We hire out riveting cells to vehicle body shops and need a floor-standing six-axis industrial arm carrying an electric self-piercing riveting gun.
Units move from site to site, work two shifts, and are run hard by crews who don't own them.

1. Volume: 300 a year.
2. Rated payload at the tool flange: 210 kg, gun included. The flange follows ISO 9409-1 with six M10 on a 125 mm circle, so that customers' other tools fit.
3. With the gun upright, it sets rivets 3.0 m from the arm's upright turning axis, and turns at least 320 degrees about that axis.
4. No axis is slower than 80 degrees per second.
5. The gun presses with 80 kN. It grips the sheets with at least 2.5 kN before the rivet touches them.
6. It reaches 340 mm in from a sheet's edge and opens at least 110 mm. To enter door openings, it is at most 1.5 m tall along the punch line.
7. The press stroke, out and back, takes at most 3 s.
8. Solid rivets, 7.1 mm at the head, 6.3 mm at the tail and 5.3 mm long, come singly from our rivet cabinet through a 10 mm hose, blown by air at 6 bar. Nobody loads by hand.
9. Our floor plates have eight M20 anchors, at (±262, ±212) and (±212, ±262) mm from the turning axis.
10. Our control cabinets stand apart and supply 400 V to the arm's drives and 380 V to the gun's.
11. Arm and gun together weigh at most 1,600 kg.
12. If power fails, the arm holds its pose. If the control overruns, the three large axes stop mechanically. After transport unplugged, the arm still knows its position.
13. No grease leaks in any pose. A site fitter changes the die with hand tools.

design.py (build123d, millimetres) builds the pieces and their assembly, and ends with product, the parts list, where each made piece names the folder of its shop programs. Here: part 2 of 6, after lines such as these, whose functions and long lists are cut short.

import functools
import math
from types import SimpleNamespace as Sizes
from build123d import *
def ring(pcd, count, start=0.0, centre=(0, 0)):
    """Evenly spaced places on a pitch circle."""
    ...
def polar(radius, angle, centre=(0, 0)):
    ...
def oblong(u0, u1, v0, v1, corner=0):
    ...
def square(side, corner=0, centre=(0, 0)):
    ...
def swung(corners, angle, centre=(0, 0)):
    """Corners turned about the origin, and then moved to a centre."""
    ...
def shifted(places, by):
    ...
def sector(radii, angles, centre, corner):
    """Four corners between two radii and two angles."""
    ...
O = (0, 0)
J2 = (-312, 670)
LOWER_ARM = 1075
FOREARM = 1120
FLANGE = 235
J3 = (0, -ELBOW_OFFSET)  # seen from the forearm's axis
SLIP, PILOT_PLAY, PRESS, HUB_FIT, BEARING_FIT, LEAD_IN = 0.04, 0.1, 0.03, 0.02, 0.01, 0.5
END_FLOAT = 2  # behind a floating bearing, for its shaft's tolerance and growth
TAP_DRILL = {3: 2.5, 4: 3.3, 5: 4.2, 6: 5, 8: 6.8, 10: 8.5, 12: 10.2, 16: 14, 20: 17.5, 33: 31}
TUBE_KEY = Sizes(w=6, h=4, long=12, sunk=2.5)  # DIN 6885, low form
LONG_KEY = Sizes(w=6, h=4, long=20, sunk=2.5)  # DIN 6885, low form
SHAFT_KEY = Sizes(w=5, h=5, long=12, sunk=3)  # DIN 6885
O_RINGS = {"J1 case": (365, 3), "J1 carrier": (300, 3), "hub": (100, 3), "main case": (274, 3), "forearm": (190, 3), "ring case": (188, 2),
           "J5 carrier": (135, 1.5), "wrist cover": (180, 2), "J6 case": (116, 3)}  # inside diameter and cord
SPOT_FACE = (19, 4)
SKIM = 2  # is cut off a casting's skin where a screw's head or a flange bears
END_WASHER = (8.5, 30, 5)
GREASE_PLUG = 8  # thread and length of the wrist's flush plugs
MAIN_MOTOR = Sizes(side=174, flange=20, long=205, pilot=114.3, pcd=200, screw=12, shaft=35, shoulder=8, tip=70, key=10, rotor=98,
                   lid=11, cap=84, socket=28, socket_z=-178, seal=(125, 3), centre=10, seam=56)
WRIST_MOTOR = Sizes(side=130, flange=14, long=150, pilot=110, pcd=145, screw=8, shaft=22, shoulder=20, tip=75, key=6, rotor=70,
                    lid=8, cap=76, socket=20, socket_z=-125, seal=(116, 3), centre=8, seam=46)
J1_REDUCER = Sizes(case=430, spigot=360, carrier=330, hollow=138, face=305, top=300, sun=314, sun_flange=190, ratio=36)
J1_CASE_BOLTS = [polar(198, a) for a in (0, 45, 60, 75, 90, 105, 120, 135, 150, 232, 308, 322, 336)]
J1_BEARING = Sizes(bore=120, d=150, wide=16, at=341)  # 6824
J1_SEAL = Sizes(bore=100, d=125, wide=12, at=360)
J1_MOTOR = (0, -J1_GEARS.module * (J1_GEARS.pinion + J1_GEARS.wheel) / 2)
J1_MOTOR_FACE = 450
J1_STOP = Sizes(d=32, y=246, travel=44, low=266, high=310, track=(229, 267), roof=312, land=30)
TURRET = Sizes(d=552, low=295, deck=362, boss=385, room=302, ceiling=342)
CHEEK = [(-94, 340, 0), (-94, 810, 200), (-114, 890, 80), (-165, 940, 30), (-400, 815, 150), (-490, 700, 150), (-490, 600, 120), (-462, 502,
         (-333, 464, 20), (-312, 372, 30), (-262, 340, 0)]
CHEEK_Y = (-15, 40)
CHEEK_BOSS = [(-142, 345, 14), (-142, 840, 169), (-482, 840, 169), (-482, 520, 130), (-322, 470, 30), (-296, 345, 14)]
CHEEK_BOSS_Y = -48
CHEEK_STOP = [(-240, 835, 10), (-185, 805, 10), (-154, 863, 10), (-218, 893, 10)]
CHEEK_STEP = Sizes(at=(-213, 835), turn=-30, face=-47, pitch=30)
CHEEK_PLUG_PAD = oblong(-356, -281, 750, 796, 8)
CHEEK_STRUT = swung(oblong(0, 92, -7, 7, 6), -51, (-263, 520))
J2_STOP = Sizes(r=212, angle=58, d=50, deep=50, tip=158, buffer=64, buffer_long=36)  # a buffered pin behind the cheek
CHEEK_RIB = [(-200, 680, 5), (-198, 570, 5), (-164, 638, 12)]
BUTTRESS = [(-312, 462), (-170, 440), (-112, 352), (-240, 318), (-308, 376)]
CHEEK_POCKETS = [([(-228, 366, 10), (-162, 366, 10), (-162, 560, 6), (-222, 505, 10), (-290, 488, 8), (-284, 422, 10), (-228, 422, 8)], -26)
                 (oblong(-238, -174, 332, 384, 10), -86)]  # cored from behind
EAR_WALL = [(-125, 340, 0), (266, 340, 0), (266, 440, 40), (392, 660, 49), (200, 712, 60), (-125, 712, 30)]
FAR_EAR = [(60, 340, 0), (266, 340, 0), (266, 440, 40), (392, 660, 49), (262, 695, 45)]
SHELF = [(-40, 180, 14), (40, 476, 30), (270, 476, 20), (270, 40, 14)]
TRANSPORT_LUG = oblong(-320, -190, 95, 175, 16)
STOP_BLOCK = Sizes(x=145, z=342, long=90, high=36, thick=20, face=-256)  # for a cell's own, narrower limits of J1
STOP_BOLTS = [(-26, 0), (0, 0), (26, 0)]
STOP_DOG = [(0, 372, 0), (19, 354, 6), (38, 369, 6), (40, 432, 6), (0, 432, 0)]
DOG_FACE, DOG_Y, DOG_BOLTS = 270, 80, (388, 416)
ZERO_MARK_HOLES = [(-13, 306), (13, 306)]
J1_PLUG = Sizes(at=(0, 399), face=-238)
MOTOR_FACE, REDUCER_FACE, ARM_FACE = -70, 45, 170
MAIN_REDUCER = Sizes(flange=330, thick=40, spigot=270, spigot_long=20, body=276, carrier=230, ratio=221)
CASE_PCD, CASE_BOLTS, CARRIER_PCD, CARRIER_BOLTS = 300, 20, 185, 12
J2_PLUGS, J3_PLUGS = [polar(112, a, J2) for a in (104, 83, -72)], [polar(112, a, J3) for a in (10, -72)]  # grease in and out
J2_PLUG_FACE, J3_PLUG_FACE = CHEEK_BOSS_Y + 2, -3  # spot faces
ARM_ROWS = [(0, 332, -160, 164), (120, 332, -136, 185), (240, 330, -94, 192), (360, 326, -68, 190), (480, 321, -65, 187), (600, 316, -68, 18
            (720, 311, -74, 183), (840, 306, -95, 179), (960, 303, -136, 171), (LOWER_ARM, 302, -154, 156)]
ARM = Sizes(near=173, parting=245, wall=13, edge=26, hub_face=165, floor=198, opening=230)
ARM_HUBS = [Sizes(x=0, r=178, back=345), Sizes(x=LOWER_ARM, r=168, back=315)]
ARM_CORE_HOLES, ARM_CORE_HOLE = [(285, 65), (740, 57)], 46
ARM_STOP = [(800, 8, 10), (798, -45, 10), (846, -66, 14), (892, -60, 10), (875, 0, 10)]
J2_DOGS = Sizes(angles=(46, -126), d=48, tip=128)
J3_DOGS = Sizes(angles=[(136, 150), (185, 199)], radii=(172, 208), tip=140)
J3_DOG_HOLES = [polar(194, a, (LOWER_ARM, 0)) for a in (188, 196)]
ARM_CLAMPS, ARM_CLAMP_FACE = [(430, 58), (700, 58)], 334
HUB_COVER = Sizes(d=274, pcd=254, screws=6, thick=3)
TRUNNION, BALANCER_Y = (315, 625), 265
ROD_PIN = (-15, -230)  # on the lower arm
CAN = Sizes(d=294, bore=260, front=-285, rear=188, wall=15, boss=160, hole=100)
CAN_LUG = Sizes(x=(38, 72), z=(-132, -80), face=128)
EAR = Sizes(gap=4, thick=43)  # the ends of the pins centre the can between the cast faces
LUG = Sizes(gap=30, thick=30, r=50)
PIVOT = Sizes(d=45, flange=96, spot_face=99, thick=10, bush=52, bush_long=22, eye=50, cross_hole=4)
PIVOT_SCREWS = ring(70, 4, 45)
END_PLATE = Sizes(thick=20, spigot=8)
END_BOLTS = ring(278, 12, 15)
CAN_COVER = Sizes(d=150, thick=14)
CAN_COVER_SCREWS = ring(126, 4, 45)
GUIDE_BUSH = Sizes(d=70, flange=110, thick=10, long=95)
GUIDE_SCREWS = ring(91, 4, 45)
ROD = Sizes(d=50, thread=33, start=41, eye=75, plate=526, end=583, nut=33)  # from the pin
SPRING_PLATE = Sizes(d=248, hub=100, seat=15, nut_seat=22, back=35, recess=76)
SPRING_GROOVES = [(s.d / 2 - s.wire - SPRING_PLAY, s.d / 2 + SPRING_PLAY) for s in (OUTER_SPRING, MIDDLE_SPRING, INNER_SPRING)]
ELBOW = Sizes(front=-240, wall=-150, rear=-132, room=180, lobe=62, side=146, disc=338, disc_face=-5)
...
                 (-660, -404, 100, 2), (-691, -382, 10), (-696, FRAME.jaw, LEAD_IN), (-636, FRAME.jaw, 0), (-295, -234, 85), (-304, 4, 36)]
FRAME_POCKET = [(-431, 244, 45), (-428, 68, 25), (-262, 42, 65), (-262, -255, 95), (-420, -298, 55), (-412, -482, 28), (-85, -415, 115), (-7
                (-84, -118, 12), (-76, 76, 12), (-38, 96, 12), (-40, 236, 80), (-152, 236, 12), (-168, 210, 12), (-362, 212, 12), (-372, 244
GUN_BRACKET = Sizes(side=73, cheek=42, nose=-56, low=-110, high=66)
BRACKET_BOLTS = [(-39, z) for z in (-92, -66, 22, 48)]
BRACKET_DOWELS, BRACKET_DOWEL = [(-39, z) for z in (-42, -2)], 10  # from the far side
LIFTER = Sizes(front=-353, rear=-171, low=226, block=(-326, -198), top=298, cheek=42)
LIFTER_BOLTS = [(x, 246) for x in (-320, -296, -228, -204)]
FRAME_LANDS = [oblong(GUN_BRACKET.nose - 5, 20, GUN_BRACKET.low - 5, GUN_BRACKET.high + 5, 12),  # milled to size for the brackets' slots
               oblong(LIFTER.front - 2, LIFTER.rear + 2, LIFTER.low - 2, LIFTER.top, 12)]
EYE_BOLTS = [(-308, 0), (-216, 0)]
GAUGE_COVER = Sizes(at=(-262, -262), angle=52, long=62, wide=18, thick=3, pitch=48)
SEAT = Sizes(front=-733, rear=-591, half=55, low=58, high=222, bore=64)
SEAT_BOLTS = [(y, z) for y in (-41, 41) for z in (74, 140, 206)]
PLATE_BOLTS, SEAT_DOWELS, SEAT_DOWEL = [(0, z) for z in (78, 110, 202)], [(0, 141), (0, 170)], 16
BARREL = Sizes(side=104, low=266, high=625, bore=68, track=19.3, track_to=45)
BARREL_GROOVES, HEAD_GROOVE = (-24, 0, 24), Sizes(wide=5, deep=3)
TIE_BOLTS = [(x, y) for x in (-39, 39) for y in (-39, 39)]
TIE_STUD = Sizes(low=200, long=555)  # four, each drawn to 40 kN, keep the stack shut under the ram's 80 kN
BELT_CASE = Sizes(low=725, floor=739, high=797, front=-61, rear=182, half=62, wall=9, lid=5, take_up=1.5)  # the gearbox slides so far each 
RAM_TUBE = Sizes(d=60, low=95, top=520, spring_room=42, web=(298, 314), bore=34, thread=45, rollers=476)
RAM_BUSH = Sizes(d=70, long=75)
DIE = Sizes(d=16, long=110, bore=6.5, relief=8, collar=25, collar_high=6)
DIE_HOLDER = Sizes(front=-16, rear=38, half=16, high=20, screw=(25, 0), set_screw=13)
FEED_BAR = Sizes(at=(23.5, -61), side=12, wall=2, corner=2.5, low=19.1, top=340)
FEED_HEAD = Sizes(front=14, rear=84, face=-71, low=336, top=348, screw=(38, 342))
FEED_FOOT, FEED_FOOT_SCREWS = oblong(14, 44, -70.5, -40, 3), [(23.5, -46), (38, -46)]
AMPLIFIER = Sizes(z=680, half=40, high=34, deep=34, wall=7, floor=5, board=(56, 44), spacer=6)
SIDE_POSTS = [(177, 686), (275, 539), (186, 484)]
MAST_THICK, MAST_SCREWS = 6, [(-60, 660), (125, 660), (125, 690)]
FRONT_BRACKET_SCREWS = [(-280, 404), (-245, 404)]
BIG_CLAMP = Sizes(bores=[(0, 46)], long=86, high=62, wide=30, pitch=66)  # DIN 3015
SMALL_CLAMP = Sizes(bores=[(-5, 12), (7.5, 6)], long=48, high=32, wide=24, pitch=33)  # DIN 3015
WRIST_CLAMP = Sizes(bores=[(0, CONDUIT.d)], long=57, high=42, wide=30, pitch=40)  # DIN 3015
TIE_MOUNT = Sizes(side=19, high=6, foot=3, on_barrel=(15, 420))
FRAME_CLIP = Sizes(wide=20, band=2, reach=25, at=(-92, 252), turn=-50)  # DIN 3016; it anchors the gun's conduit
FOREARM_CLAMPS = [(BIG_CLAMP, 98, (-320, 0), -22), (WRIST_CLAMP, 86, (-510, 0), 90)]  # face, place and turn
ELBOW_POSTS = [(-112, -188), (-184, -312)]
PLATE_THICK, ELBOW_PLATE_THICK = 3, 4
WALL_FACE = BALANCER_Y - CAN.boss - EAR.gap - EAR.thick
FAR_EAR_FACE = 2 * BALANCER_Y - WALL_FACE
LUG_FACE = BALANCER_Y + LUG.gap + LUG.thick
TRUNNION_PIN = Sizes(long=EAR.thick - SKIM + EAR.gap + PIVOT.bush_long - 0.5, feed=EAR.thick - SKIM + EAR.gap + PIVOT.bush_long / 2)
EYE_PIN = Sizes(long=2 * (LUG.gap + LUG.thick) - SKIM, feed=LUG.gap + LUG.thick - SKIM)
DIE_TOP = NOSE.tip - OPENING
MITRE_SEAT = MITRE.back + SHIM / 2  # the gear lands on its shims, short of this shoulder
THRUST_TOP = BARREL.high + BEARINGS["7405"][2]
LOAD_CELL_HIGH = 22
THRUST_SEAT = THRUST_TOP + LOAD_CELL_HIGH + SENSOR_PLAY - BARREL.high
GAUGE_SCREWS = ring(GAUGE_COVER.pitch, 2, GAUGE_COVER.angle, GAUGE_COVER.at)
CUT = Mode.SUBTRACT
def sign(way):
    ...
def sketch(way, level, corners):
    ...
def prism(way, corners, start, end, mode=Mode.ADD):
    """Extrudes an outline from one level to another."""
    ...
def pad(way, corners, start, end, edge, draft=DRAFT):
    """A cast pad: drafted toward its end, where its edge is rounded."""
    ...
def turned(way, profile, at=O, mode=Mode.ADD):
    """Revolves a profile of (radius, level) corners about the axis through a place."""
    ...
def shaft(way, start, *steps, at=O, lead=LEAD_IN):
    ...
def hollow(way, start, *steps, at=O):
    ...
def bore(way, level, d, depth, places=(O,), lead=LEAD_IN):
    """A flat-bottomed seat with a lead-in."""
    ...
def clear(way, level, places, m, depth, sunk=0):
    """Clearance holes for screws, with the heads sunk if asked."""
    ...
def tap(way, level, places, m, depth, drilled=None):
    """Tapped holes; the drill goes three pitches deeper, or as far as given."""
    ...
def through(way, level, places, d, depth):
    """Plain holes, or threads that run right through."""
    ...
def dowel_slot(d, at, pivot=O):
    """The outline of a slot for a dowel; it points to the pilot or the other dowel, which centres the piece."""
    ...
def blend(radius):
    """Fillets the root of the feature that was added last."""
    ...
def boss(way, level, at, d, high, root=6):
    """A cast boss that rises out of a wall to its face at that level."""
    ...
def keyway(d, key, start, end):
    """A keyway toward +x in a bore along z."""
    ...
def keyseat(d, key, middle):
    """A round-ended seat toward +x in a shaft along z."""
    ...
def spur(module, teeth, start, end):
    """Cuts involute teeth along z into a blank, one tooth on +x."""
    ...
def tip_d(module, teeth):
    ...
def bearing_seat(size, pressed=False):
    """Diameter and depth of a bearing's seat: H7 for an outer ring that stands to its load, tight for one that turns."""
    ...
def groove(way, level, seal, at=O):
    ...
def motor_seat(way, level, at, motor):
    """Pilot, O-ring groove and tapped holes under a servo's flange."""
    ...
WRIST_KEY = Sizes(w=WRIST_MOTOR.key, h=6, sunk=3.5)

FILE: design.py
# ======== Turret
@functools.cache
def turret_skin():
    t, r = TURRET, TURRET.d / 2
    with BuildPart() as skin:
        turned("z", [(0, t.low), (r, t.low, 5), (r - 2, t.deck - 2, 9), (218, t.deck - 2), (216, t.deck), (180, t.deck), (178, t.deck - 2), (92, t.deck - 2, 8), (88, t.boss), (0, t.boss)])
        pad("z", SHELF, t.low + 3, t.deck - 4, 8)
        pad("z", TRANSPORT_LUG, t.low + 1, t.deck - 10, 6)
        # The cheek that carries J2, with its boss, buttress and stop
        pad("y", CHEEK, CHEEK_Y[1], CHEEK_Y[0], 9)
        pad("y", CHEEK_BOSS, CHEEK_Y[0] + 12, CHEEK_BOSS_Y, 8, draft=4)
        loft([sketch("y", CHEEK_BOSS_Y + 10, [(*c, 14) for c in BUTTRESS]), sketch("y", -128, [(0.5 * x - 92, 0.2 * z + 278, 5) for x, z in BUTTRESS])])
        pad("y", square(MAIN_MOTOR.side + 8, 16, J2), CHEEK_BOSS_Y + 5, MOTOR_FACE, 0)
        pad("y", CHEEK_STOP, CHEEK_Y[0] + 2, CHEEK_Y[0] - 26, 4, draft=10)
        pad("y", swung(oblong(-26, 26, -11, 11, 5), CHEEK_STEP.turn, CHEEK_STEP.at), CHEEK_Y[0] + 2, CHEEK_STEP.face, 2)
        pad("y", CHEEK_PLUG_PAD, CHEEK_BOSS_Y + 2, CHEEK_BOSS_Y - 2, 1, draft=4)
        pad("y", CHEEK_STRUT, CHEEK_BOSS_Y + 2, CHEEK_BOSS_Y - 6, 3, draft=4)
        pad("y", CHEEK_RIB, CHEEK_BOSS_Y + 2, CHEEK_BOSS_Y - 12, 3, draft=4)
        shaft("y", CHEEK_Y[1] - 5, (MAIN_REDUCER.flange + 4, REDUCER_FACE), at=J2, lead=0)
        # Ears for the balancer; the near one runs on to the cheek
        pad("y", EAR_WALL, WALL_FACE + EAR.thick, WALL_FACE, 6)
        pad("y", FAR_EAR, FAR_EAR_FACE - EAR.thick, FAR_EAR_FACE, 6)
        pad("z", oblong(-122, -84, 10, WALL_FACE + 30, 8), t.deck - 10, 630, 6, draft=0.5)
        # Pedestal of the J1 motor, and the lugs of the stop blocks
        turned("z", [(0, t.deck - 8), (74, t.deck - 8), (74, t.deck - 3), (60, t.deck + 4, 10), (60, J1_MOTOR_FACE - 30, 10), (76, J1_MOTOR_FACE - 20), (0, J1_MOTOR_FACE - 20)], J1_MOTOR)
        pad("z", square(MAIN_MOTOR.side + 6, 12, J1_MOTOR), J1_MOTOR_FACE, J1_MOTOR_FACE - 23, 4)
        boss("-y", J1_PLUG.face, J1_PLUG.at, 36, 24, 3)
        for x in (-STOP_BLOCK.x, STOP_BLOCK.x):
            prism("y", oblong(x - 46, x + 46, STOP_BLOCK.z - 22, t.deck - 5, 4), STOP_BLOCK.face, -170)
        prism("x", oblong(DOG_Y - 16, DOG_Y + 16, t.deck - 10, 434, 3), 255, DOG_FACE + 2)
    return skin.part


def joint_room(at, floor):
    """The grease room between a main motor and its reducer."""
    turned("y", [(0, MOTOR_FACE), (50, MOTOR_FACE), (50, floor, 6), (122, floor, 6), (124, REDUCER_FACE), (0, REDUCER_FACE)], at)


def grease_ports(places, face, deep):
    """Spot-faced M12 holes into a grease room."""
    bore("y", face - SPOT_FACE[1], *SPOT_FACE, places, lead=0)
    tap("y", face, places, 12, deep - 4, deep)


def pivot_seat(way, level, at, deep):
    """Spot face, bore and tapped holes for one of the balancer's pins."""
    seat = level + sign(way) * SKIM
    through(way, level, [at], PIVOT.spot_face, SKIM)
    bore(way, seat, PIVOT.d, deep - SKIM, [at])
    tap(way, seat, shifted(PIVOT_SCREWS, at), 6, 15)


@functools.cache
def turret_room():
    t = TURRET
    with BuildPart() as room:
        inner, outer = J1_STOP.track
        turned("z", [(inner, t.low), (outer, t.low), (outer, J1_STOP.roof, 2), (inner, J1_STOP.roof, 2)])
        prism("z", oblong(-J1_STOP.land / 2, J1_STOP.land / 2, -t.d / 2, 0), t.low, J1_STOP.roof, CUT)
        turned("z", [(0, t.low), (t.room / 2 + 1, t.low), (t.room / 2, t.ceiling, 3), (56, t.ceiling), (56, t.boss), (0, t.boss)])
        shaft("z", J1_REDUCER.face + 4.5, (64, t.deck), (84, J1_MOTOR_FACE), at=J1_MOTOR, lead=0)
        joint_room(J2, -22)
        shaft("z", t.low, (J1_REDUCER.case, J1_REDUCER.face - 3), lead=0)
        for corners, floor in CHEEK_POCKETS:
            prism("y", corners, REDUCER_FACE, floor)
    return room.part


def make_turret():
    t = TURRET
    with BuildPart() as turret:
        add(turret_skin())
        add(turret_room(), mode=CUT)
        # Seats of the J1 reducer, bearing, seal and motor
        bore("z", t.low, J1_REDUCER.case + 8, J1_REDUCER.face - t.low, lead=0)
        bore("z", J1_REDUCER.face, J1_REDUCER.spigot, 6)
        bore("z", t.ceiling, bearing_seat("6824")[0], J1_BEARING.at + J1_BEARING.wide - t.ceiling)
        bore("z", J1_SEAL.at - 3, J1_SEAL.d, J1_SEAL.wide + 3)
        clear("-z", t.deck, J1_CASE_BOLTS, 16, t.deck - J1_REDUCER.face, sunk=SKIM)
        motor_seat("-z", J1_MOTOR_FACE, J1_MOTOR, MAIN_MOTOR)
        tap("y", -t.d / 2, ZERO_MARK_HOLES, 5, 9)
        tap("y", J1_PLUG.face, [J1_PLUG.at], 12, 18, 36)
        # J2
        bore("-y", REDUCER_FACE, MAIN_REDUCER.spigot, MAIN_REDUCER.spigot_long + 1, [J2])
        tap("-y", REDUCER_FACE, ring(CASE_PCD, CASE_BOLTS, 9, J2)[2:13], 12, 25, 96)
        tap("-y", REDUCER_FACE, ring(CASE_PCD, CASE_BOLTS, 9 + 13 * 18, J2)[:9], 12, 25)
        motor_seat("y", MOTOR_FACE, J2, MAIN_MOTOR)
        grease_ports(J2_PLUGS, J2_PLUG_FACE, 33)
        bore("-y", CHEEK_Y[1], J2_STOP.d, J2_STOP.deep, [J2_STOP_PIN])
        tap("y", CHEEK_STEP.face, ring(CHEEK_STEP.pitch, 2, CHEEK_STEP.turn, CHEEK_STEP.at), 5, 9)
        # Trunnions, stops and cable hardware
        for way, face in (("y", WALL_FACE), ("-y", FAR_EAR_FACE)):
            pivot_seat(way, face, TRUNNION, EAR.thick)
        tap("y", STOP_BLOCK.face, STOP_PLACES, 12, 22)
        tap("-x", DOG_FACE + 2, [(DOG_Y, z) for z in DOG_BOLTS], 10, 20)
        tap("y", WALL_FACE, SIDE_POSTS + MAST_SCREWS, 8, 17)
        tap("y", WALL_FACE, [p for at in WALL_CLAMPS for p in ring(SMALL_CLAMP.pitch, 2, 0, at)], 6, 12)
        tap("-y", CHEEK_Y[1], FRONT_BRACKET_SCREWS, 8, 17)
    return turret.part


STOP_PLACES = [p for x in (-STOP_BLOCK.x, STOP_BLOCK.x) for p in shifted(STOP_BOLTS, (x, STOP_BLOCK.z))]
WALL_CLAMPS = [(-15, 600), (90, 600)]
J2_STOP_PIN = polar(J2_STOP.r, J2_STOP.angle, J2)


def make_stop_block():
    s = STOP_BLOCK
    with BuildPart() as block:
        prism("z", oblong(-s.long / 2, s.long / 2, -s.high / 2, s.high / 2, 3), 0, s.thick)
        clear("-z", s.thick, STOP_BOLTS, 12, s.thick, sunk=8)
    return block.part


def make_stop_dog():
    with BuildPart() as dog:
        prism("y", STOP_DOG, -15, 15)
        clear("-x", 40, [(0, z) for z in DOG_BOLTS], 10, 40, sunk=15)
    return dog.part


def make_stop_pin():
    with BuildPart() as pin:
        shaft("z", -J2_STOP.deep, (J2_STOP.d + PRESS, J2_STOP.tip - CHEEK_Y[1]), lead=1.5)
    return pin.part


# ======== Lower arm
def arm_beam(wall):
    """The lofted beam, or with a wall the room inside it; its edges are drafted from the parting."""
    sections = []
    for x, far, low, high in ARM_ROWS:
        y0, y1, z0, z1, r = ARM.near + wall, far - wall, low + wall, high - wall, ARM.edge - wall
        sections.append(sketch("x", x, [(y0, z0 + 2, r), (ARM.parting, z0), (y1, z0 + 2, r + 14), (y1, z1 - 2, r + 14), (ARM.parting, z1), (y0, z1 - 2, r)]))
    loft(sections)


@functools.cache
def lower_arm_skin():
    x, z = ROD_PIN
    with BuildPart() as skin:
        arm_beam(0)
        for hub in ARM_HUBS:
            turned("y", [(0, ARM.hub_face), (hub.r - 2, ARM.hub_face, 6), (hub.r, ARM.parting), (hub.r - 2.5, hub.back, 11), (0, hub.back)], (hub.x, 0))
            blend(10)
        for side in (1, -1):  # lugs of the balancer's rod
            prism("y", [(x - 95, -110), (x - 42, z - LUG.r, 48), (x + 42, z - LUG.r, 48), (x + 95, -110)], BALANCER_Y + side * LUG.gap, BALANCER_Y + side * (LUG.gap + LUG.thick))
        pad("y", ARM_STOP, ARM.near + 8, ARM.near - 16, 4, draft=10)
        blend(6)
        for angles in J3_DOGS.angles:
            pad("y", sector(J3_DOGS.radii, angles, (LOWER_ARM, 0), 5), ARM.near + 12, J3_DOGS.tip, 2)
        r = J2_DOGS.d / 2
        pad("y", swung(oblong(150, J2_STOP.r + r + 3, -r - 3, r + 3, r), J2_DOGS.angles[1]), ARM.near + 32, ARM.near - 4, 3)
        for angle in J2_DOGS.angles:
            boss("-y", J2_DOGS.tip, polar(J2_STOP.r, angle), J2_DOGS.d - 1, 56, 1.5)
        for x, z in ARM_CLAMPS:
            pad("y", oblong(x - 22, x + 22, z - 50, z + 50, 10), ARM_CLAMP_FACE - 30, ARM_CLAMP_FACE, 0, draft=5)
            blend(6)
    return skin.part


@functools.cache
def lower_arm_room():
    with BuildPart() as room:
        arm_beam(ARM.wall)
        for hub in ARM_HUBS:
            hollow("y", ARM.hub_face, (2 * hub.r - 20, ARM.floor - 2), at=(hub.x, 0))
        for hub in ARM_HUBS:
            turned("y", [(0, ARM.floor - 2), (hub.r - 16, ARM.floor - 2, 10), (hub.r - 16, hub.back - 18, 10), (ARM.opening / 2, hub.back - 18), (ARM.opening / 2, hub.back), (0, hub.back)], (hub.x, 0))
            hollow("y", ARM.floor - 4, (CARRIER_PCD + 32, ARM.floor + SKIM), at=(hub.x, 0))
        for at in ARM_CORE_HOLES:
            shaft("y", ARM.near - 1, (ARM_CORE_HOLE, ARM.near + 30), at=at, lead=0)
    return room.part


def make_lower_arm():
    with BuildPart() as arm:
        add(lower_arm_skin())
        add(lower_arm_room(), mode=CUT)
        for hub in ARM_HUBS:
            bore("y", ARM.hub_face, MAIN_REDUCER.carrier, ARM_FACE - ARM.hub_face, [(hub.x, 0)])
            clear("-y", ARM.floor + SKIM, ring(CARRIER_PCD, CARRIER_BOLTS, 0, (hub.x, 0)), 16, ARM.floor + SKIM - ARM_FACE, sunk=SKIM)
            tap("-y", hub.back, ring(HUB_COVER.pcd, HUB_COVER.screws, 0, (hub.x, 0)), 6, 11, 13)
        pivot_seat("-y", LUG_FACE, ROD_PIN, 2 * (LUG.gap + LUG.thick))
        tap("y", J3_DOGS.tip, J3_DOG_HOLES, 5, 9)
        tap("-y", ARM_CLAMP_FACE, [p for at in ARM_CLAMPS for p in ring(BIG_CLAMP.pitch, 2, 90, at)], 6, 12)
    return arm.part


def make_hub_cover():
    with BuildPart() as cover:
        shaft("z", 0, (HUB_COVER.d, HUB_COVER.thick), lead=0)
        clear("z", 0, ring(HUB_COVER.pcd, HUB_COVER.screws), 6, HUB_COVER.thick)
    return cover.part


# ======== Balancer
@functools.cache
def balancer_can_skin():
    with BuildPart() as skin:
        turned("x", [(0, CAN.front), (CAN.d / 2, CAN.front), (CAN.d / 2, CAN.rear - 6, 26), (CAN_COVER.d / 2 + 3, CAN.rear - 3), (CAN_COVER.d / 2 + 1, CAN.rear), (0, CAN.rear)])
        for way in ("y", "-y"):
            boss(way, sign(way) * CAN.boss, O, 80, 24)
            blend(10)
            pad("y", oblong(*CAN_LUG.x, *CAN_LUG.z, 16), 0, sign(way) * CAN_LUG.face, 12)  # lifting lugs
            blend(10)
    return skin.part


@functools.cache
def balancer_can_room():
    with BuildPart() as room:
        turned("x", [(0, CAN.front), (CAN.bore / 2 - 1, CAN.front), (CAN.bore / 2 - 1, CAN.rear - CAN.wall - 4, 12), (CAN.hole / 2, CAN.rear - CAN.wall - 2), (CAN.hole / 2, CAN.rear), (0, CAN.rear)])
    return room.part


def make_balancer_can():
    with BuildPart() as can:
        add(balancer_can_skin())
        add(balancer_can_room(), mode=CUT)
        bore("x", CAN.front, CAN.bore + 2, END_PLATE.spigot + 1)
        tap("x", CAN.front, END_BOLTS, 8, 24)
        tap("-x", CAN.rear, CAN_COVER_SCREWS, 6, 11, 13)
        for way in ("y", "-y"):
            bore(way, -sign(way) * CAN.boss, PIVOT.bush, PIVOT.bush_long)
    return can.part


def spring_grooves(start, end):
    for inner, outer in SPRING_GROOVES:
        turned("z", oblong(inner, outer, start, end), mode=CUT)


def make_end_plate():
    with BuildPart() as plate:
        shaft("z", -END_PLATE.thick, (CAN.d, 0), (CAN.bore + 2 - 2 * PILOT_PLAY, END_PLATE.spigot))
        bore("z", -END_PLATE.thick, GUIDE_BUSH.d, END_PLATE.thick + END_PLATE.spigot)
        clear("z", -END_PLATE.thick, END_BOLTS, 8, END_PLATE.thick)
        tap("z", -END_PLATE.thick, GUIDE_SCREWS, 8, 13)
        spring_grooves(0, END_PLATE.spigot)
    return plate.part


def make_can_cover():
    with BuildPart() as cover:
        shaft("z", 0, (CAN_COVER.d, CAN_COVER.thick), lead=1.5)
        clear("-z", CAN_COVER.thick, CAN_COVER_SCREWS, 6, CAN_COVER.thick, sunk=7)
    return cover.part


def make_guide_bush():
    b = GUIDE_BUSH
    with BuildPart() as bush:
        shaft("z", -b.thick, (b.flange, 0), (b.d - SLIP, b.long))
        bore("z", -b.thick, ROD.d + 2 * SLIP, b.thick + b.long)
        clear("z", -b.thick, GUIDE_SCREWS, 8, b.thick)
    return bush.part


def make_balancer_rod():
    relief = ROD.thread - 3
    with BuildPart() as rod:
        shaft("z", ROD.start, (ROD.thread, ROD.eye - 5), (relief, ROD.eye), (ROD.d, ROD.plate), (ROD.thread, ROD.plate + 18), (relief, ROD.plate + 23), (ROD.thread, ROD.end), lead=1.2)
    return rod.part


def make_rod_eye():
    half = PIVOT.eye / 2
    with BuildPart() as eye:
        prism("y", [(-42, -42, 41), (20, -42, 30), (ROD.eye, -27), (ROD.eye, 27), (20, 42, 30), (-42, 42, 41)], -half, half)
        bore("-y", half, PIVOT.bush, 2 * half)
        hollow("x", ROD.eye, (ROD.thread, ROD.start - 4), (TAP_DRILL[ROD.thread], ROD.start - 11))
    return eye.part


def make_spring_plate():
    p = SPRING_PLATE
    with BuildPart() as plate:
        shaft("z", 0, (p.hub, p.seat - END_PLATE.spigot), (p.d, p.back), lead=1)
        bore("z", 0, ROD.thread + 0.2, p.back)
        bore("-z", p.back, p.recess, p.back - p.nut_seat)
        spring_grooves(p.seat - END_PLATE.spigot, p.seat)
    return plate.part


def pivot_pin(size):
    """Its nipple feeds the groove in the middle of its bush."""
    with BuildPart() as pin:
        shaft("z", -PIVOT.thick, (PIVOT.flange, 0), (PIVOT.d - SLIP, size.long), lead=1)
        clear("z", -PIVOT.thick, PIVOT_SCREWS, 6, PIVOT.thick, sunk=6)
        tap("z", -PIVOT.thick, [O], 8, 9, PIVOT.thick + size.feed + PIVOT.cross_hole)
        through("-x", PIVOT.d / 2, [(0, size.feed)], PIVOT.cross_hole, PIVOT.d / 2)
    return pin.part


def make_trunnion_pin():
    return pivot_pin(TRUNNION_PIN)


def make_rod_pin():
    return pivot_pin(EYE_PIN)


# ======== Elbow and forearm
@functools.cache
def elbow_housing_skin():
    e = ELBOW
    with BuildPart() as skin:
        turned("y", [(0, e.disc_face), (e.disc / 2 - 2, e.disc_face, 8), (e.disc / 2, REDUCER_FACE), (0, REDUCER_FACE)], J3)
        pad("y", ELBOW_WEB, CHEEK_Y[1] - 2, e.disc_face + 2, 6)
        pad("y", square(MAIN_MOTOR.side + 8, 16, J3), e.disc_face + 2, MOTOR_FACE, 0)
        blend(6)
        for at in ring(CASE_PCD, CASE_BOLTS, 9 + 13 * 18, J3)[:10]:
            boss("-y", e.disc_face - 7, at, 28, 14, 3)
            blend(4)
        for at in ELBOW_POSTS:
            boss("-y", e.disc_face - 2, at, 22, 12, 2)
        pad("y", oblong(-16, 40, J3[1] - 186, J3[1] - 158, 6), CHEEK_Y[1] - 4, ELBOW_MARK.face, 3)  # zero mark
        # The gearbox of the wrist motors, on its neck
        pad("x", GEARBOX, e.rear - 2, e.front + 8, 10)
        shaft("x", e.front, (FOREARM_FLANGE.d, e.front + 20), lead=0)
        pad("x", MOTOR_PLATE, e.wall - 2, e.rear, 0)
        pad("z", oblong(-228, -154, -92, 34, 22), -90, -168, 12, draft=4)
        pad("y", NECK_RIB, 0, MOTOR_FACE + 4, 4)
        pad("y", NECK_WEB, CHEEK_Y[1] - 2, 4, 4)
        stop = sector(J3_STOP.radii, J3_STOP.angles, J3, 5)
        pad("y", [*stop[:2], J3_STOP.root, *stop[2:], (*polar(J3_STOP.radii[0] + 2, sum(J3_STOP.angles) / 2, J3), 40)], *J3_STOP.y, 2)
        for face, (x, z) in PLATE_EDGE_HOLES:
            pad("y", oblong(x - 9, x + 9, z - 18, z + 18, 4), -120, face, 0)
        for x, z in ELBOW_PADS:
            pad("y", oblong(x - 16, x + 16, z - 46, z + 46, 15), -110, -e.side - 3, 0)
        for at in ELBOW_PLUGS:
            boss("-y", -e.side + 4, at, 34, 26, 3)
            blend(4)
        pad("y", oblong(-216, -154, -12, 72, 8), 120, e.side + 2, 0)
        pad("z", oblong(-238, -198, TOP_LUG.face, TOP_LUG.face + 30, 4), 120, 162, 3, draft=0)
    return skin.part


@functools.cache
def elbow_housing_room():
    e = ELBOW
    with BuildPart() as room:
        turned("x", [(0, e.front), (e.room / 2 - 4, e.front), (e.room / 2 - 5, e.wall, 3), (0, e.wall)])
        for at in WRIST_MOTORS.values():
            turned("x", [(0, e.front + 17), (e.lobe / 2, e.front + 17, 8), (e.lobe / 2, e.rear), (0, e.rear)], at)
        joint_room(J3, 14)
    return room.part


def make_elbow_housing():
    e = ELBOW
    with BuildPart() as housing:
        add(elbow_housing_skin())
        add(elbow_housing_room(), mode=CUT)
        bore("-y", REDUCER_FACE, MAIN_REDUCER.spigot, MAIN_REDUCER.spigot_long + 1, [J3])
        tap("-y", REDUCER_FACE, ring(CASE_PCD, CASE_BOLTS, 9 + 13 * 18, J3)[:10], 12, 25, 60)
        tap("-y", REDUCER_FACE, ring(CASE_PCD, CASE_BOLTS, 9 + 13 * 18, J3)[10:], 12, 25)
        motor_seat("y", MOTOR_FACE, J3, MAIN_MOTOR)
        grease_ports(J3_PLUGS, J3_PLUG_FACE, 26)
        for at in WRIST_MOTORS.values():
            motor_seat("-x", e.rear, at, WRIST_MOTOR)
        bore("x", e.front, e.room, FOREARM_FLANGE.spigot + 1)
        groove("x", e.front, O_RINGS["forearm"])
        bore("x", e.wall, bearing_seat("6001")[0], BEARINGS["6001"][2] + END_FLOAT)  # the J6 shaft is located at the wrist and floats here
        tap("x", e.front, FOREARM_BOLTS, 12, 24)
        tap("y", -e.side - 3, ELBOW_PAD_HOLES, 8, 14)
        tap("y", -e.side + 4, ELBOW_PLUGS, 12, 18, 56)
        tap("y", e.disc_face - 2, ELBOW_POSTS, 8, 15, 17.5)
        tap("y", TOP_LUG.face, TOP_LUG.screws, 6, 14)
        tap("-y", e.side + 2, FAR_PAD_SCREWS, 8, 18)
        tap("y", ELBOW_MARK.face, ring(ELBOW_MARK.pitch, 2, 0, ELBOW_MARK.at), 5, 9)
        for face, at in PLATE_EDGE_HOLES:
            tap("y", face, [at], 6, 10)
    return housing.part


@functools.cache
def forearm_skin():
    f, back = FOREARM_FLANGE, ELBOW.front
    with BuildPart() as skin:
        turned("x", [(0, back + f.spigot), (f.d / 2, back + f.spigot), (f.d / 2, back - f.thick - SKIM, 3), *FOREARM_SKIN, (FOREARM_SKIN[-1][0], FOREARM_FRONT), (0, FOREARM_FRONT)])
        for at in GUARD_SCREWS:
            for way in ("z", "-z"):
                boss(way, sign(way) * GUARD.r, at, 20, 24, 4)
                blend(6)
        for clamp, face, at, turn in FOREARM_CLAMPS:
            u, v = clamp.long / 2, clamp.wide / 2 + 2
            pad("y", swung(oblong(-u, u, -v, v, 8), -turn, at), 56, face, 0, draft=3)
    return skin.part


@functools.cache
def forearm_room():
    back = ELBOW.front + FOREARM_FLANGE.spigot
    with BuildPart() as room:
        turned("x", [(0, back), (FOREARM_ROOM[0][0], back), *FOREARM_ROOM, (0, FOREARM_FRONT)])
    return room.part

def make_forearm():
    f, back, r = FOREARM_FLANGE, ELBOW.front + FOREARM_FLANGE.spigot, FOREARM_FLANGE.pilot / 2
    with BuildPart() as forearm:
        add(forearm_skin())
        add(forearm_room(), mode=CUT)
        turned("x", [(r - LEAD_IN, back), (r, back - LEAD_IN), (r, ELBOW.front), (f.d, ELBOW.front), (f.d, back)], mode=CUT)
        bore("-x", back, *bearing_seat("6911"))
        tap("-x", back, FOREARM_KEEPERS, 5, 11)
        turned("x", oblong(f.seat / 2, f.d, ELBOW.front - f.thick - SKIM, ELBOW.front - f.thick), mode=CUT)
        clear("-x", ELBOW.front, FOREARM_BOLTS, 12, f.thick)
        bore("x", FOREARM_FRONT, RING_REDUCER.spigot, J4_REDUCER.rear - J4_REDUCER.face + 1)
        tap("x", FOREARM_FRONT, RING_BOLTS, 8, 18)
        for way in ("z", "-z"):
            tap(way, -sign(way) * GUARD.r, GUARD_SCREWS, 6, 13)
        for clamp, face, at, turn in FOREARM_CLAMPS:
            tap("-y", face, ring(clamp.pitch, 2, -turn, at), 6, 11, 13)
    return forearm.part


def make_forearm_guard():
    g = GUARD
    end, outer = g.centre + g.leg, g.r + g.thick
    with BuildPart() as guard:
        prism("x", [(end, outer), (g.centre - outer, outer, outer), (g.centre - outer, -outer, outer), (end, -outer),
                    (end, -g.r), (g.centre - g.r, -g.r, g.r), (g.centre - g.r, g.r, g.r), (end, g.r)], g.front, g.rear)
        through("z", -outer, GUARD_SCREWS, 7.5, 2 * outer)
    return guard.part


def wrist_pinion(start):
    g = WRIST_GEARS
    with BuildPart() as pinion:
        shaft("z", 0, (g.hub, g.long))
        shaft("z", start, (tip_d(g.module, g.pinion), start + g.wide + 2))
        bore("z", 0, WRIST_MOTOR.shaft, g.long)
        keyway(WRIST_MOTOR.shaft, WRIST_KEY, 0, g.long)
        spur(g.module, g.pinion, start, start + g.wide + 2)
    return pinion.part


PINION_TEETH = {"end": 1, "middle": (WRIST_GEARS.long - WRIST_GEARS.wide) / 2 - 1}


def make_end_pinion():  # for J6, and turned round for J4
    return wrist_pinion(PINION_TEETH["end"])


def make_middle_pinion():
    return wrist_pinion(PINION_TEETH["middle"])


def keyed_gear(module, teeth, wide, seat, key, hub=None):
    long = hub[1] if hub else wide
    with BuildPart() as gear:
        shaft("z", 0, (tip_d(module, teeth), wide), *([hub] if hub else []))
        bore("-z", long, seat, long, lead=0.3)
        keyway(seat, key, 0, long)
        spur(module, teeth, 0, wide)
    return gear.part


J4_GEAR_BORE = J4_SHAFT.seat + BEARING_FIT - HUB_FIT
J4_GEAR_HUB = (62, GEAR_PLANES["J4"] - ELBOW.front - FOREARM_FLANGE.spigot)


def make_j4_centre_gear():
    return keyed_gear(WRIST_GEARS.module, WRIST_GEARS.wheel, WRIST_GEARS.wide, J4_GEAR_BORE, LONG_KEY, J4_GEAR_HUB)


def make_j5_centre_gear():
    return keyed_gear(WRIST_GEARS.module, WRIST_GEARS.wheel, WRIST_GEARS.wide, J5_SHAFT.seat, TUBE_KEY)


def make_j6_centre_gear():
    return keyed_gear(WRIST_GEARS.module, WRIST_GEARS.wheel, WRIST_GEARS.wide, J6_SHAFT.seat, SHAFT_KEY)


# The three drive shafts: z runs forward from above J3. The middles of their keys:
J4_KEYS = (WRIST_GEARS.wide - GEAR_PLANES["J4"], FOREARM - J4_SHAFT.front - J4_SHAFT.front_seat / 2)
J5_KEYS = (WRIST_GEARS.wide / 2 - GEAR_PLANES["J5"], FOREARM - (J5_SHAFT.pinion_back + J5_SHAFT.front) / 2)
J6_KEYS = (WRIST_GEARS.wide / 2 - GEAR_PLANES["J6"], FOREARM - MITRE.back + 9)


def make_j4_shaft():
    s, start, end = J4_SHAFT, -GEAR_PLANES["J4"], FOREARM - J4_SHAFT.front
    with BuildPart() as tube:
        shaft("z", start, (s.seat + BEARING_FIT, -s.shoulder), (s.d, end - s.front_seat - s.end_play), (s.seat - SLIP, end))
        hollow("z", start, (s.bore, end))
        bore("z", start, *NEEDLES["HK3512"][1:])
        for middle in J4_KEYS:
            keyseat(s.seat, LONG_KEY, middle)
    return tube.part


def make_j5_shaft():
    s, start, end = J5_SHAFT, -GEAR_PLANES["J5"], FOREARM - J5_SHAFT.front
    with BuildPart() as tube:
        shaft("z", start, (s.seat + HUB_FIT, start + WRIST_GEARS.wide), (s.journal - SLIP, start + s.race_end), (s.d, FOREARM - s.bearing - BEARINGS["6207"][2]),
              (s.journal + BEARING_FIT, FOREARM - s.bearing - LEAD_IN), (s.pinion + HUB_FIT, end))
        hollow("z", start, (s.bore, end))
        bore("z", start, *NEEDLES["HK1512"][1:], lead=0.3)
        bore("-z", end, NEEDLES["HK1512"][1], s.needles + NEEDLES["HK1512"][2], lead=0.3)
        keyseat(s.seat, TUBE_KEY, J5_KEYS[0])
        keyseat(s.pinion, LONG_KEY, J5_KEYS[1])
    return tube.part


def make_j6_shaft():
    s, gear = J6_SHAFT, -GEAR_PLANES["J6"]
    with BuildPart() as rod:
        shaft("z", -ELBOW.wall - BEARINGS["6001"][2], (s.tail + BEARING_FIT, -ELBOW.wall), (s.seat + PRESS, gear + WRIST_GEARS.wide), (s.d, FOREARM - MITRE_SEAT), (s.seat + PRESS, FOREARM - MITRE.front))
        for middle in J6_KEYS:
            keyseat(s.seat, SHAFT_KEY, middle)
    return rod.part


def make_pinion_washer():
    return tube(*END_WASHER)


def make_bearing_sleeve():  # takes the bevel pinion's thrust from its bearing to the J4 reducer's carrier
    _, outside, wide = BEARINGS["6207"]
    long = J4_REDUCER.output - J5_SHAFT.bearing - wide - PILOT_PLAY
    with BuildPart() as sleeve:
        shaft("z", 0, (outside - PILOT_PLAY, long), lead=1)
        hollow("z", 0, (outside - 8, long))
    return sleeve.part


# ======== Wrist
SLEEVE_JOURNAL = NEEDLES["HK3016"][0] - BEARING_FIT
SLEEVE_SEAT = SLEEVE_JOURNAL - PRESS
FORK_NEEDLE_SEAT = NEEDLES["HK3016"][1] - 2 * BEARING_FIT  # N6, which holds a drawn cup without a shoulder
J4_DOWEL_SLOT, TOOL_DOWEL_SLOT = dowel_slot(TOOL_FLANGE.dowel, J4_DOWEL[0]), dowel_slot(TOOL_FLANGE.dowel, TOOL_DOWEL[0])
FORK_DOWEL_SLOT = dowel_slot(FORK_DOWEL, FORK_DOWELS[0], FORK_DOWELS[1])


@functools.cache
def wrist_body_skin():
    h = HEAD_BARREL
    with BuildPart() as skin:
        turned("x", [(0, WRIST_FLANGE.rim), *NECK, (0, NECK[-1][1])])
        turned("y", [(0, J5_REDUCER.output), (h.d / 2 - 1.5, J5_REDUCER.output), (h.d / 2, 0), (h.d / 2 - 1.5, h.far, 6), (0, h.far)])
        blend(10)
        for way in ("y", "-y"):  # pads of the zero marks
            pad("y", oblong(212, 246, -50, 50, 6), 0, sign(way) * 94, 3)
    return skin.part


@functools.cache
def wrist_body_room():
    h = HEAD_BARREL
    with BuildPart() as room:
        turned("y", [(0, J5_REDUCER.output), (h.room / 2, J5_REDUCER.output), (h.room / 2, h.wall - SKIM, 2), (0, h.wall - SKIM)])
        shaft("x", 30, (68, WRIST_FLANGE.rim), lead=0)
    return room.part


def make_wrist_body():
    h = HEAD_BARREL
    with BuildPart() as body:
        add(wrist_body_skin())
        add(wrist_body_room(), mode=CUT)
        bore("-x", WRIST_FLANGE.rim, RING_REDUCER.carrier, WRIST_FLANGE.rim - J4_REDUCER.output)
        bore("-x", J4_REDUCER.output, bearing_seat("6207")[0], J4_REDUCER.output - J5_SHAFT.bearing, lead=1.5)
        prism("x", J4_DOWEL_SLOT, J4_REDUCER.output, J4_REDUCER.output - TOOL_FLANGE.slot_deep, CUT)
        turned("x", oblong(WRIST_FLANGE.seat / 2, RING_REDUCER.d, WRIST_FLANGE.back - SKIM, WRIST_FLANGE.back), mode=CUT)
        clear("-x", J4_REDUCER.output, RING_CARRIER_BOLTS, 10, J4_REDUCER.output - WRIST_FLANGE.back)
        bore("y", J5_REDUCER.output, h.room + 4, 5)
        tap("y", J5_REDUCER.output, J5_CARRIER_BOLTS, 8, 17)
        through("y", h.wall - SKIM, [O], h.spot_face, SKIM)
        bore("y", h.wall, *bearing_seat("6302"))
        through("y", h.wall, [O], h.relief, BEARINGS["6302"][2] + 1)
        tap("y", h.wall, BODY_KEEPERS, 5, 11)
        through("z", -h.d / 2, [BEVEL_PORT], 12, h.d / 2 + BEVEL_PORT_FACE)
        tap("z", BEVEL_PORT_FACE, [BEVEL_PORT], GREASE_PLUG, 10, 20)
        bore("-y", h.far, SLEEVE_SEAT, h.far - h.wall)
        tap("y", -94, [(229, -36), (229, 36)], 5, 5, 7)
    return body.part


@functools.cache
def wrist_fork_skin():
    f, front = FORK, J6_REDUCER.face
    with BuildPart() as skin:
        prism("y", FORK_BLOCK, f.ring - 10, f.cheek + 10)
        prism("y", [(front, -88), (-20, -98), (-20, 98), (front, 88)], f.ring, f.near)
        prism("x", [(f.near, -56, 14), (-66, -110, 14), (56, -110, 14), (100, -50, 14), (100, 50, 14), (56, 110, 14), (-66, 110, 14), (f.near, 56, 14)], front, 0, Mode.INTERSECT)
        turned("y", [(0, J5_REDUCER.face), (RING_REDUCER.d / 2, J5_REDUCER.face), (RING_REDUCER.d / 2 + 1, f.ring, 5), (0, f.ring)])
        prism("y", FORK_CHEEK, f.cheek, f.far)
        hollow("y", f.ring, (HEAD_BARREL.d + 7, f.cheek))
    return skin.part


@functools.cache
def wrist_fork_room():
    with BuildPart() as room:
        prism("y", [(J6_REDUCER.face, -31), (FORK.counter + 31, -31, 31), (FORK.counter + 31, 31, 31), (J6_REDUCER.face, 31)], -32, FORK.lip)
        shaft("y", J5_REDUCER.face, (RING_REDUCER.spigot - 8, FORK.ring), lead=0)
    return room.part


def make_wrist_fork():
    f = FORK
    with BuildPart() as fork:
        add(wrist_fork_skin())
        add(wrist_fork_room(), mode=CUT)
        bore("y", J5_REDUCER.face, RING_REDUCER.spigot, f.ring - J5_REDUCER.face)
        tap("y", J5_REDUCER.face, J5_CASE_BOLTS, 8, 18)
        tap("y", J5_REDUCER.face, WRIST_COVER_SCREWS, 6, 14)
        bore("x", J6_REDUCER.face, J6_REDUCER.spigot, 6)
        tap("x", J6_REDUCER.face, J6_CASE_BOLTS, 8, 14, 17)
        tap("y", f.near, FORK_PORTS[:1], 8, 12, 76)
        tap("y", f.near, FORK_PORTS[1:], 8, 12)
        # The gear case in the far cheek
        prism("y", FORK_POCKET, f.floor, f.far, CUT)
        bore("-y", f.floor, FORK_NEEDLE_SEAT, f.floor - f.cheek)
        bore("-y", f.floor, 15, f.floor - f.cheek, [(f.idler, 0)])
        bore("-y", f.floor, bearing_seat("6302")[0], f.floor - CROSS_BEARINGS[0], [(f.counter, 0)])
        through("-y", f.floor, [(f.counter, 0)], HEAD_BARREL.relief, f.floor - f.lip)
        through("-y", f.floor, [FORK_PASSAGE], 5.5, f.floor - f.lip)
        through("-y", f.far, FORK_DOWELS, FORK_DOWEL, 8)
        tap("-y", f.floor, FORK_KEEPERS, 5, 11)
        tap("-y", f.far, FORK_COVER_SCREWS, 5, 12)
    return fork.part


CROSS_BEARINGS = (HEAD_BARREL.wall, FORK.far + 1)  # a 6302 behind the mitre gear locates each shaft; a 6001 floats in the cover
CROSS_SHOULDER, IDLER_TOP = CROSS_BEARINGS[0] + BEARINGS["6302"][2], FORK.gears + 1 + BEARINGS["6302"][2]
CROSS_KEYS = (MITRE.back - 9, FORK.gears + FORK_GEARS.wide / 2)


def make_cross_shaft():
    with BuildPart() as pin:
        shaft("z", MITRE.front, (J6_SHAFT.seat + PRESS, MITRE_SEAT), (BEARINGS["6302"][0] + BEARING_FIT, CROSS_SHOULDER), (J6_SHAFT.shoulder, FORK.gears),
              (J6_SHAFT.seat + PRESS, CROSS_BEARINGS[1]), (J6_SHAFT.tail + BEARING_FIT, CROSS_BEARINGS[1] + BEARINGS["6001"][2]), lead=0.4)
        for middle in CROSS_KEYS:
            keyseat(J6_SHAFT.seat, SHAFT_KEY, middle)
    return pin.part


def make_fork_gear():
    return keyed_gear(FORK_GEARS.module, FORK_GEARS.end, FORK_GEARS.wide, J6_SHAFT.seat, SHAFT_KEY)


def make_idler_gear():
    g = FORK_GEARS
    with BuildPart() as gear:
        shaft("z", 0, (tip_d(g.module, g.idler), g.wide))
        bore("z", 0, bearing_seat("6302", pressed=True)[0], BEARINGS["6302"][2] + 1)
        hollow("z", 0, (36, g.wide))
        spur(g.module, g.idler, 0, g.wide)
    return gear.part


def make_idler_stud():  # borne by the fork and by its cover
    with BuildPart() as stud:
        shaft("z", FORK.cheek + 0.5, (15 + PRESS, FORK.floor), (20, FORK.gears + 1), (BEARINGS["6302"][0] - BEARING_FIT, FORK.far - 0.2),
              (FORK.stud - SLIP, FORK.far + FORK.stud_long - 0.5))
    return stud.part


def make_idler_spacer():
    return tube(BEARINGS["6302"][0] + PILOT_PLAY, 20, FORK.far - IDLER_TOP - PILOT_PLAY)


def make_counter_sleeve():  # keeps the countershaft's bearing on its lip
    return tube(HEAD_BARREL.relief, BEARINGS["6302"][1] - PILOT_PLAY, FORK.floor - CROSS_SHOULDER)


def make_pivot_sleeve():  # the hardened race of the sealed needle bearing that carries the fork's far cheek
    with BuildPart() as sleeve:
        shaft("z", CROSS_SHOULDER + 2, (SLEEVE_JOURNAL, FORK.gears - 1))
        hollow("z", CROSS_SHOULDER, (J6_SHAFT.shoulder + 1, FORK.gears))
    return sleeve.part


def make_fork_cover():  # bedded in flange sealant
    seat, wide = bearing_seat("6001")
    with BuildPart() as cover:
        prism("y", FORK_COVER, 0, FORK.cover)
        bore("y", 0, seat, wide + END_FLOAT, [O, (FORK.counter, 0)])
        through("y", 0, [(FORK.idler, 0)], FORK.stud, FORK.stud_long)
        through("y", 0, FORK_DOWELS[1:], FORK_DOWEL, FORK.cover)
        prism("y", FORK_DOWEL_SLOT, 0, FORK.cover, CUT)
        through("y", 0, [FORK_OUTLET], GREASE_PLUG, FORK.cover)
        clear("-y", FORK.cover, FORK_COVER_SCREWS, 5, FORK.cover, sunk=8)
        tap("-y", FORK.cover, ring(WRIST_CLAMP.pitch, 2, 90), 6, 11)
    return cover.part


def make_wrist_cover():
    c, r = WRIST_COVER, RING_REDUCER.d / 2
    with BuildPart() as cover:
        turned("z", [(0, 0), (r, 0), (r, c.rim, 2), (c.dome / 2, c.rim), (c.dome / 2 - 2, c.high, 12), (0, c.high)])
        bore("z", 0, c.room, c.high - c.wall)
        clear("-z", c.rim, WRIST_COVER_SCREWS, 6, c.rim, sunk=3)
        through("-z", c.high, [O], 6, c.wall)
        through("-z", c.rim, WRIST_MARK_HOLES, 5, c.rim)
    return cover.part


def make_tool_flange():  # ISO 9409-1-125-6-M10
    thick = FLANGE + J6_REDUCER.output
    with BuildPart() as flange:
        shaft("z", -4, (TOOL_FLANGE.d, thick))
        bore("z", -4, J6_REDUCER.carrier, 4)
        bore("-z", thick, TOOL_FLANGE.pilot, thick)
        clear("-z", thick, J6_CARRIER_BOLTS, 10, thick, sunk=11)
        through("-z", thick, TOOL_BOLTS, 10, thick + 4)
        bore("-z", thick, TOOL_FLANGE.dowel, 11, TOOL_DOWEL, lead=0)
    return flange.part


# ======== Riveting gun
def make_gun_bracket():
    b, half = GUN_BRACKET, (FRAME.land + PILOT_PLAY) / 2
    with BuildPart() as bracket:
        prism("x", [(-b.cheek, b.low), (b.cheek, b.low), (b.side, -40, 30), (b.side, 40, 30), (b.cheek, 80, 20), (-b.cheek, 80, 20), (-b.side, 40, 30), (-b.side, -40, 30)], 0, FRAME.back)
        shaft("x", -1, (TOOL_FLANGE.pilot - SLIP, 6))
        for side in (1, -1):
            prism("x", oblong(side * half, side * b.cheek, b.low, b.high), FRAME.back, b.nose)
        clear("x", FRAME.back, TOOL_BOLTS, 10, -FRAME.back, sunk=10.5)
        prism("x", TOOL_DOWEL_SLOT, 0, -TOOL_FLANGE.slot_deep, CUT)
        clear("y", -b.cheek, BRACKET_BOLTS, 12, b.cheek, sunk=7)
        through("-y", b.cheek, BRACKET_BOLTS, 12, b.cheek)
        through("-y", b.cheek, BRACKET_DOWELS, BRACKET_DOWEL, b.cheek)
        prism("z", [(b.nose, -half - 1), (b.nose + 1, -half), (b.nose + 1, half), (b.nose, half + 1)], b.low, b.high, CUT)  # lead-in
    return bracket.part


def make_c_frame(lands=FRAME_LANDS):
    half = FRAME.thick / 2
    with BuildPart() as frame:
        prism("y", FRAME_OUTLINE, -half, half)
        for side in (1, -1):
            prism("y", FRAME_POCKET, side * half, side * (half - FRAME.pocket), CUT)
            for land in lands:
                prism("y", land, side * half, side * FRAME.land / 2, CUT)
        through("y", -half, BRACKET_DOWELS, BRACKET_DOWEL, FRAME.thick)
        clear("y", -half, BRACKET_BOLTS, 12, FRAME.thick)
        clear("y", -half, LIFTER_BOLTS, 10, FRAME.thick)
        tap("y", FRAME.pocket - half, GAUGE_SCREWS, 4, 9)
        tap("y", -half, [FRAME_CLIP.at], 8, 16)
        tap("x", FRAME.front, PLATE_BOLTS, 16, 34)
        bore("x", FRAME.front, SEAT_DOWEL, 17, SEAT_DOWELS, lead=0)
        # The die's seat, with the way out for the slugs
        bore("-z", FRAME.jaw, DIE.d, FRAME.jaw - DIE_TOP + DIE.long + 0.5, [RAM], lead=0)
        through("-z", FRAME.jaw, [RAM], 11, 125)
        tap("-z", FRAME.jaw, shifted([DIE_HOLDER.screw], RAM), 8, 17)
    return frame.part


def make_lifting_bracket():
    b, half = LIFTER, FRAME.land / 2 + PILOT_PLAY
    with BuildPart() as bracket:
        prism("y", [(b.front, b.low, 10), (b.rear, b.low, 10), (b.rear, FRAME.top - 2, 10), (b.block[1], FRAME.top - 2, 11), (b.block[1], b.top, 4),
                    (b.block[0], b.top, 4), (b.block[0], FRAME.top - 2, 11), (b.front, FRAME.top - 2, 10)], -b.cheek, b.cheek)
        prism("z", oblong(b.front, b.rear, -half, half), b.low, FRAME.top, CUT)
        clear("y", -b.cheek, LIFTER_BOLTS, 10, b.cheek, sunk=7)
        through("-y", b.cheek, LIFTER_BOLTS, 10, b.cheek)
        tap("-z", b.top, EYE_BOLTS, 12, 23, 26.5)
    return bracket.part


def make_gauge_cover():
    g = GAUGE_COVER
    with BuildPart() as cover:
        prism("z", oblong(-g.long / 2, g.long / 2, -g.wide / 2, g.wide / 2, 2), 0, g.thick)
        clear("z", 0, ring(g.pitch, 2), 4, g.thick)
    return cover.part


def make_seat_plate():
    thick = FRAME.front - SEAT.rear
    with BuildPart() as plate:
        prism("x", oblong(-SEAT.half, SEAT.half, SEAT.low, SEAT.high, 2), SEAT.rear, FRAME.front)
        clear("x", SEAT.rear, PLATE_BOLTS, 16, thick, sunk=17)
        clear("x", SEAT.rear, SEAT_BOLTS, 12, thick)
        through("x", SEAT.rear, SEAT_DOWELS, SEAT_DOWEL, thick)
    return plate.part


def make_actuator_seat():
    s = SEAT
    with BuildPart() as seat:
        prism("x", oblong(-s.half, s.half, s.low, s.high), s.front, s.rear)
        hollow("z", s.low, (s.bore, s.high), at=RAM)
        bore("z", s.low, RAM_BUSH.d, RAM_BUSH.long, [RAM])
        bore("-z", s.high, RAM_BUSH.d, RAM_BUSH.long - 5, [RAM])
        tap("-z", s.high, shifted(TIE_BOLTS, RAM), 12, s.high - TIE_STUD.low + 1)
        tap("-x", s.rear, SEAT_BOLTS, 12, 27)
        bore("-x", s.rear, SEAT_DOWEL, 17, SEAT_DOWELS, lead=0)
        tap("z", s.low, shifted(FEED_FOOT_SCREWS, RAM), 4, 9)
    return seat.part


def feed_bar_outline(play=0):
    return square(FEED_BAR.side + play, FEED_BAR.corner + play / 2, FEED_BAR.at)


def make_feed_bar():
    with BuildPart() as bar:
        prism("z", feed_bar_outline(), FEED_BAR.low, FEED_BAR.top)
        prism("z", feed_bar_outline(-2 * FEED_BAR.wall), FEED_BAR.low, FEED_BAR.top, CUT)
    return bar.part


def make_feed_head():
    h = FEED_HEAD
    with BuildPart() as head:
        prism("z", oblong(h.front, h.rear, h.face, -BARREL.side / 2, 2), h.low, h.top)
        prism("z", feed_bar_outline(PILOT_PLAY), h.low, FEED_BAR.top, CUT)
        through("-z", h.top, [FEED_BAR.at], 12, h.top - FEED_BAR.top)
        clear("y", h.face, [h.screw], 4, -h.face, sunk=4.5)
    return head.part


def make_feed_foot():  # keeps the bar's mouth over the track
    with BuildPart() as foot:
        prism("z", FEED_FOOT, 0, PLATE_THICK)
        prism("z", feed_bar_outline(2 * PILOT_PLAY), 0, PLATE_THICK, CUT)
        clear("z", 0, FEED_FOOT_SCREWS, 4, PLATE_THICK)
    return foot.part


def make_ram_bush():
    with BuildPart() as bush:
        shaft("z", 0, (RAM_BUSH.d + 2 * PRESS, RAM_BUSH.long))
        bore("-z", RAM_BUSH.long, RAM_TUBE.d + SLIP, RAM_BUSH.long)  # it closes by that much when pressed in
    return bush.part


def make_foot_block():
    high = BARREL.low - SEAT.high
    with BuildPart() as block:
        prism("z", square(BARREL.side + 2, 4), 0, high)
        hollow("z", 0, (SEAT.bore, high))
        bore("z", 0, RAM_BUSH.d + 0.1, 6, lead=0)  # the upper bush is its pilot
        clear("z", 0, TIE_BOLTS, 12, high)
    return block.part


def barrel_outline():
    """A square section with three grooves down each side."""
    half = BARREL.side / 2
    side = [c for v in BARREL_GROOVES for c in ((half, v - 3, 0), (half - 3, v - 2, 0), (half - 3, v + 2, 0), (half, v + 3, 0))] + [(half, half, 6)]
    return [c for turn in (0, 90, 180, 270) for c in swung(side, turn)]


def make_barrel():
    b, long = BARREL, BARREL.high - BARREL.low
    with BuildPart() as barrel:
        prism("z", barrel_outline(), 0, long)
        hollow("z", 0, (b.bore, long))
        prism("z", oblong(-b.track / 2, b.track / 2, -b.track_to, b.track_to), 0, long, CUT)  # tracks of the guide rollers
        clear("z", 0, TIE_BOLTS, 12, long)
        tap("-y", b.side / 2, shifted([TIE_MOUNT.on_barrel], (0, -b.low)), 5, 9)
        through("y", -b.side / 2, shifted([FEED_HEAD.screw], (0, -b.low)), 4, 13)
    return barrel.part


SENSOR_LEAD = (0, THRUST_TOP + LOAD_CELL_HIGH / 2 + 4)
LEAD_WAY = (0, BEARINGS["7405"][1] / 2 + 1)


def make_head_block():
    with BuildPart() as block:
        prism("z", square(BARREL.side, 6), BARREL.high, BELT_CASE.low)
        bore("z", BARREL.high, BEARINGS["7405"][1], THRUST_SEAT)
        hollow("z", BARREL.high, (44, BELT_CASE.low))
        clear("z", BARREL.high, TIE_BOLTS, 12, BELT_CASE.low - BARREL.high)
        through("-y", BARREL.side / 2, [SENSOR_LEAD], 9, 15)
        through("z", BARREL.high, [LEAD_WAY], 8, THRUST_SEAT)  # the sensor's lead slides up it as the block goes on
        for turn in (0, 180, 270):  # the barrel's grooves run on
            for v in BARREL_GROOVES:
                prism("z", swung(oblong(BARREL.side / 2 - HEAD_GROOVE.deep, BARREL.side, v - HEAD_GROOVE.wide / 2, v + HEAD_GROOVE.wide / 2), turn), BARREL.high, BELT_CASE.low, CUT)
        tap("-y", BARREL.side / 2, shifted(AMPLIFIER_SCREWS, (0, AMPLIFIER.z)), 4, 7, 8.5)
    return block.part
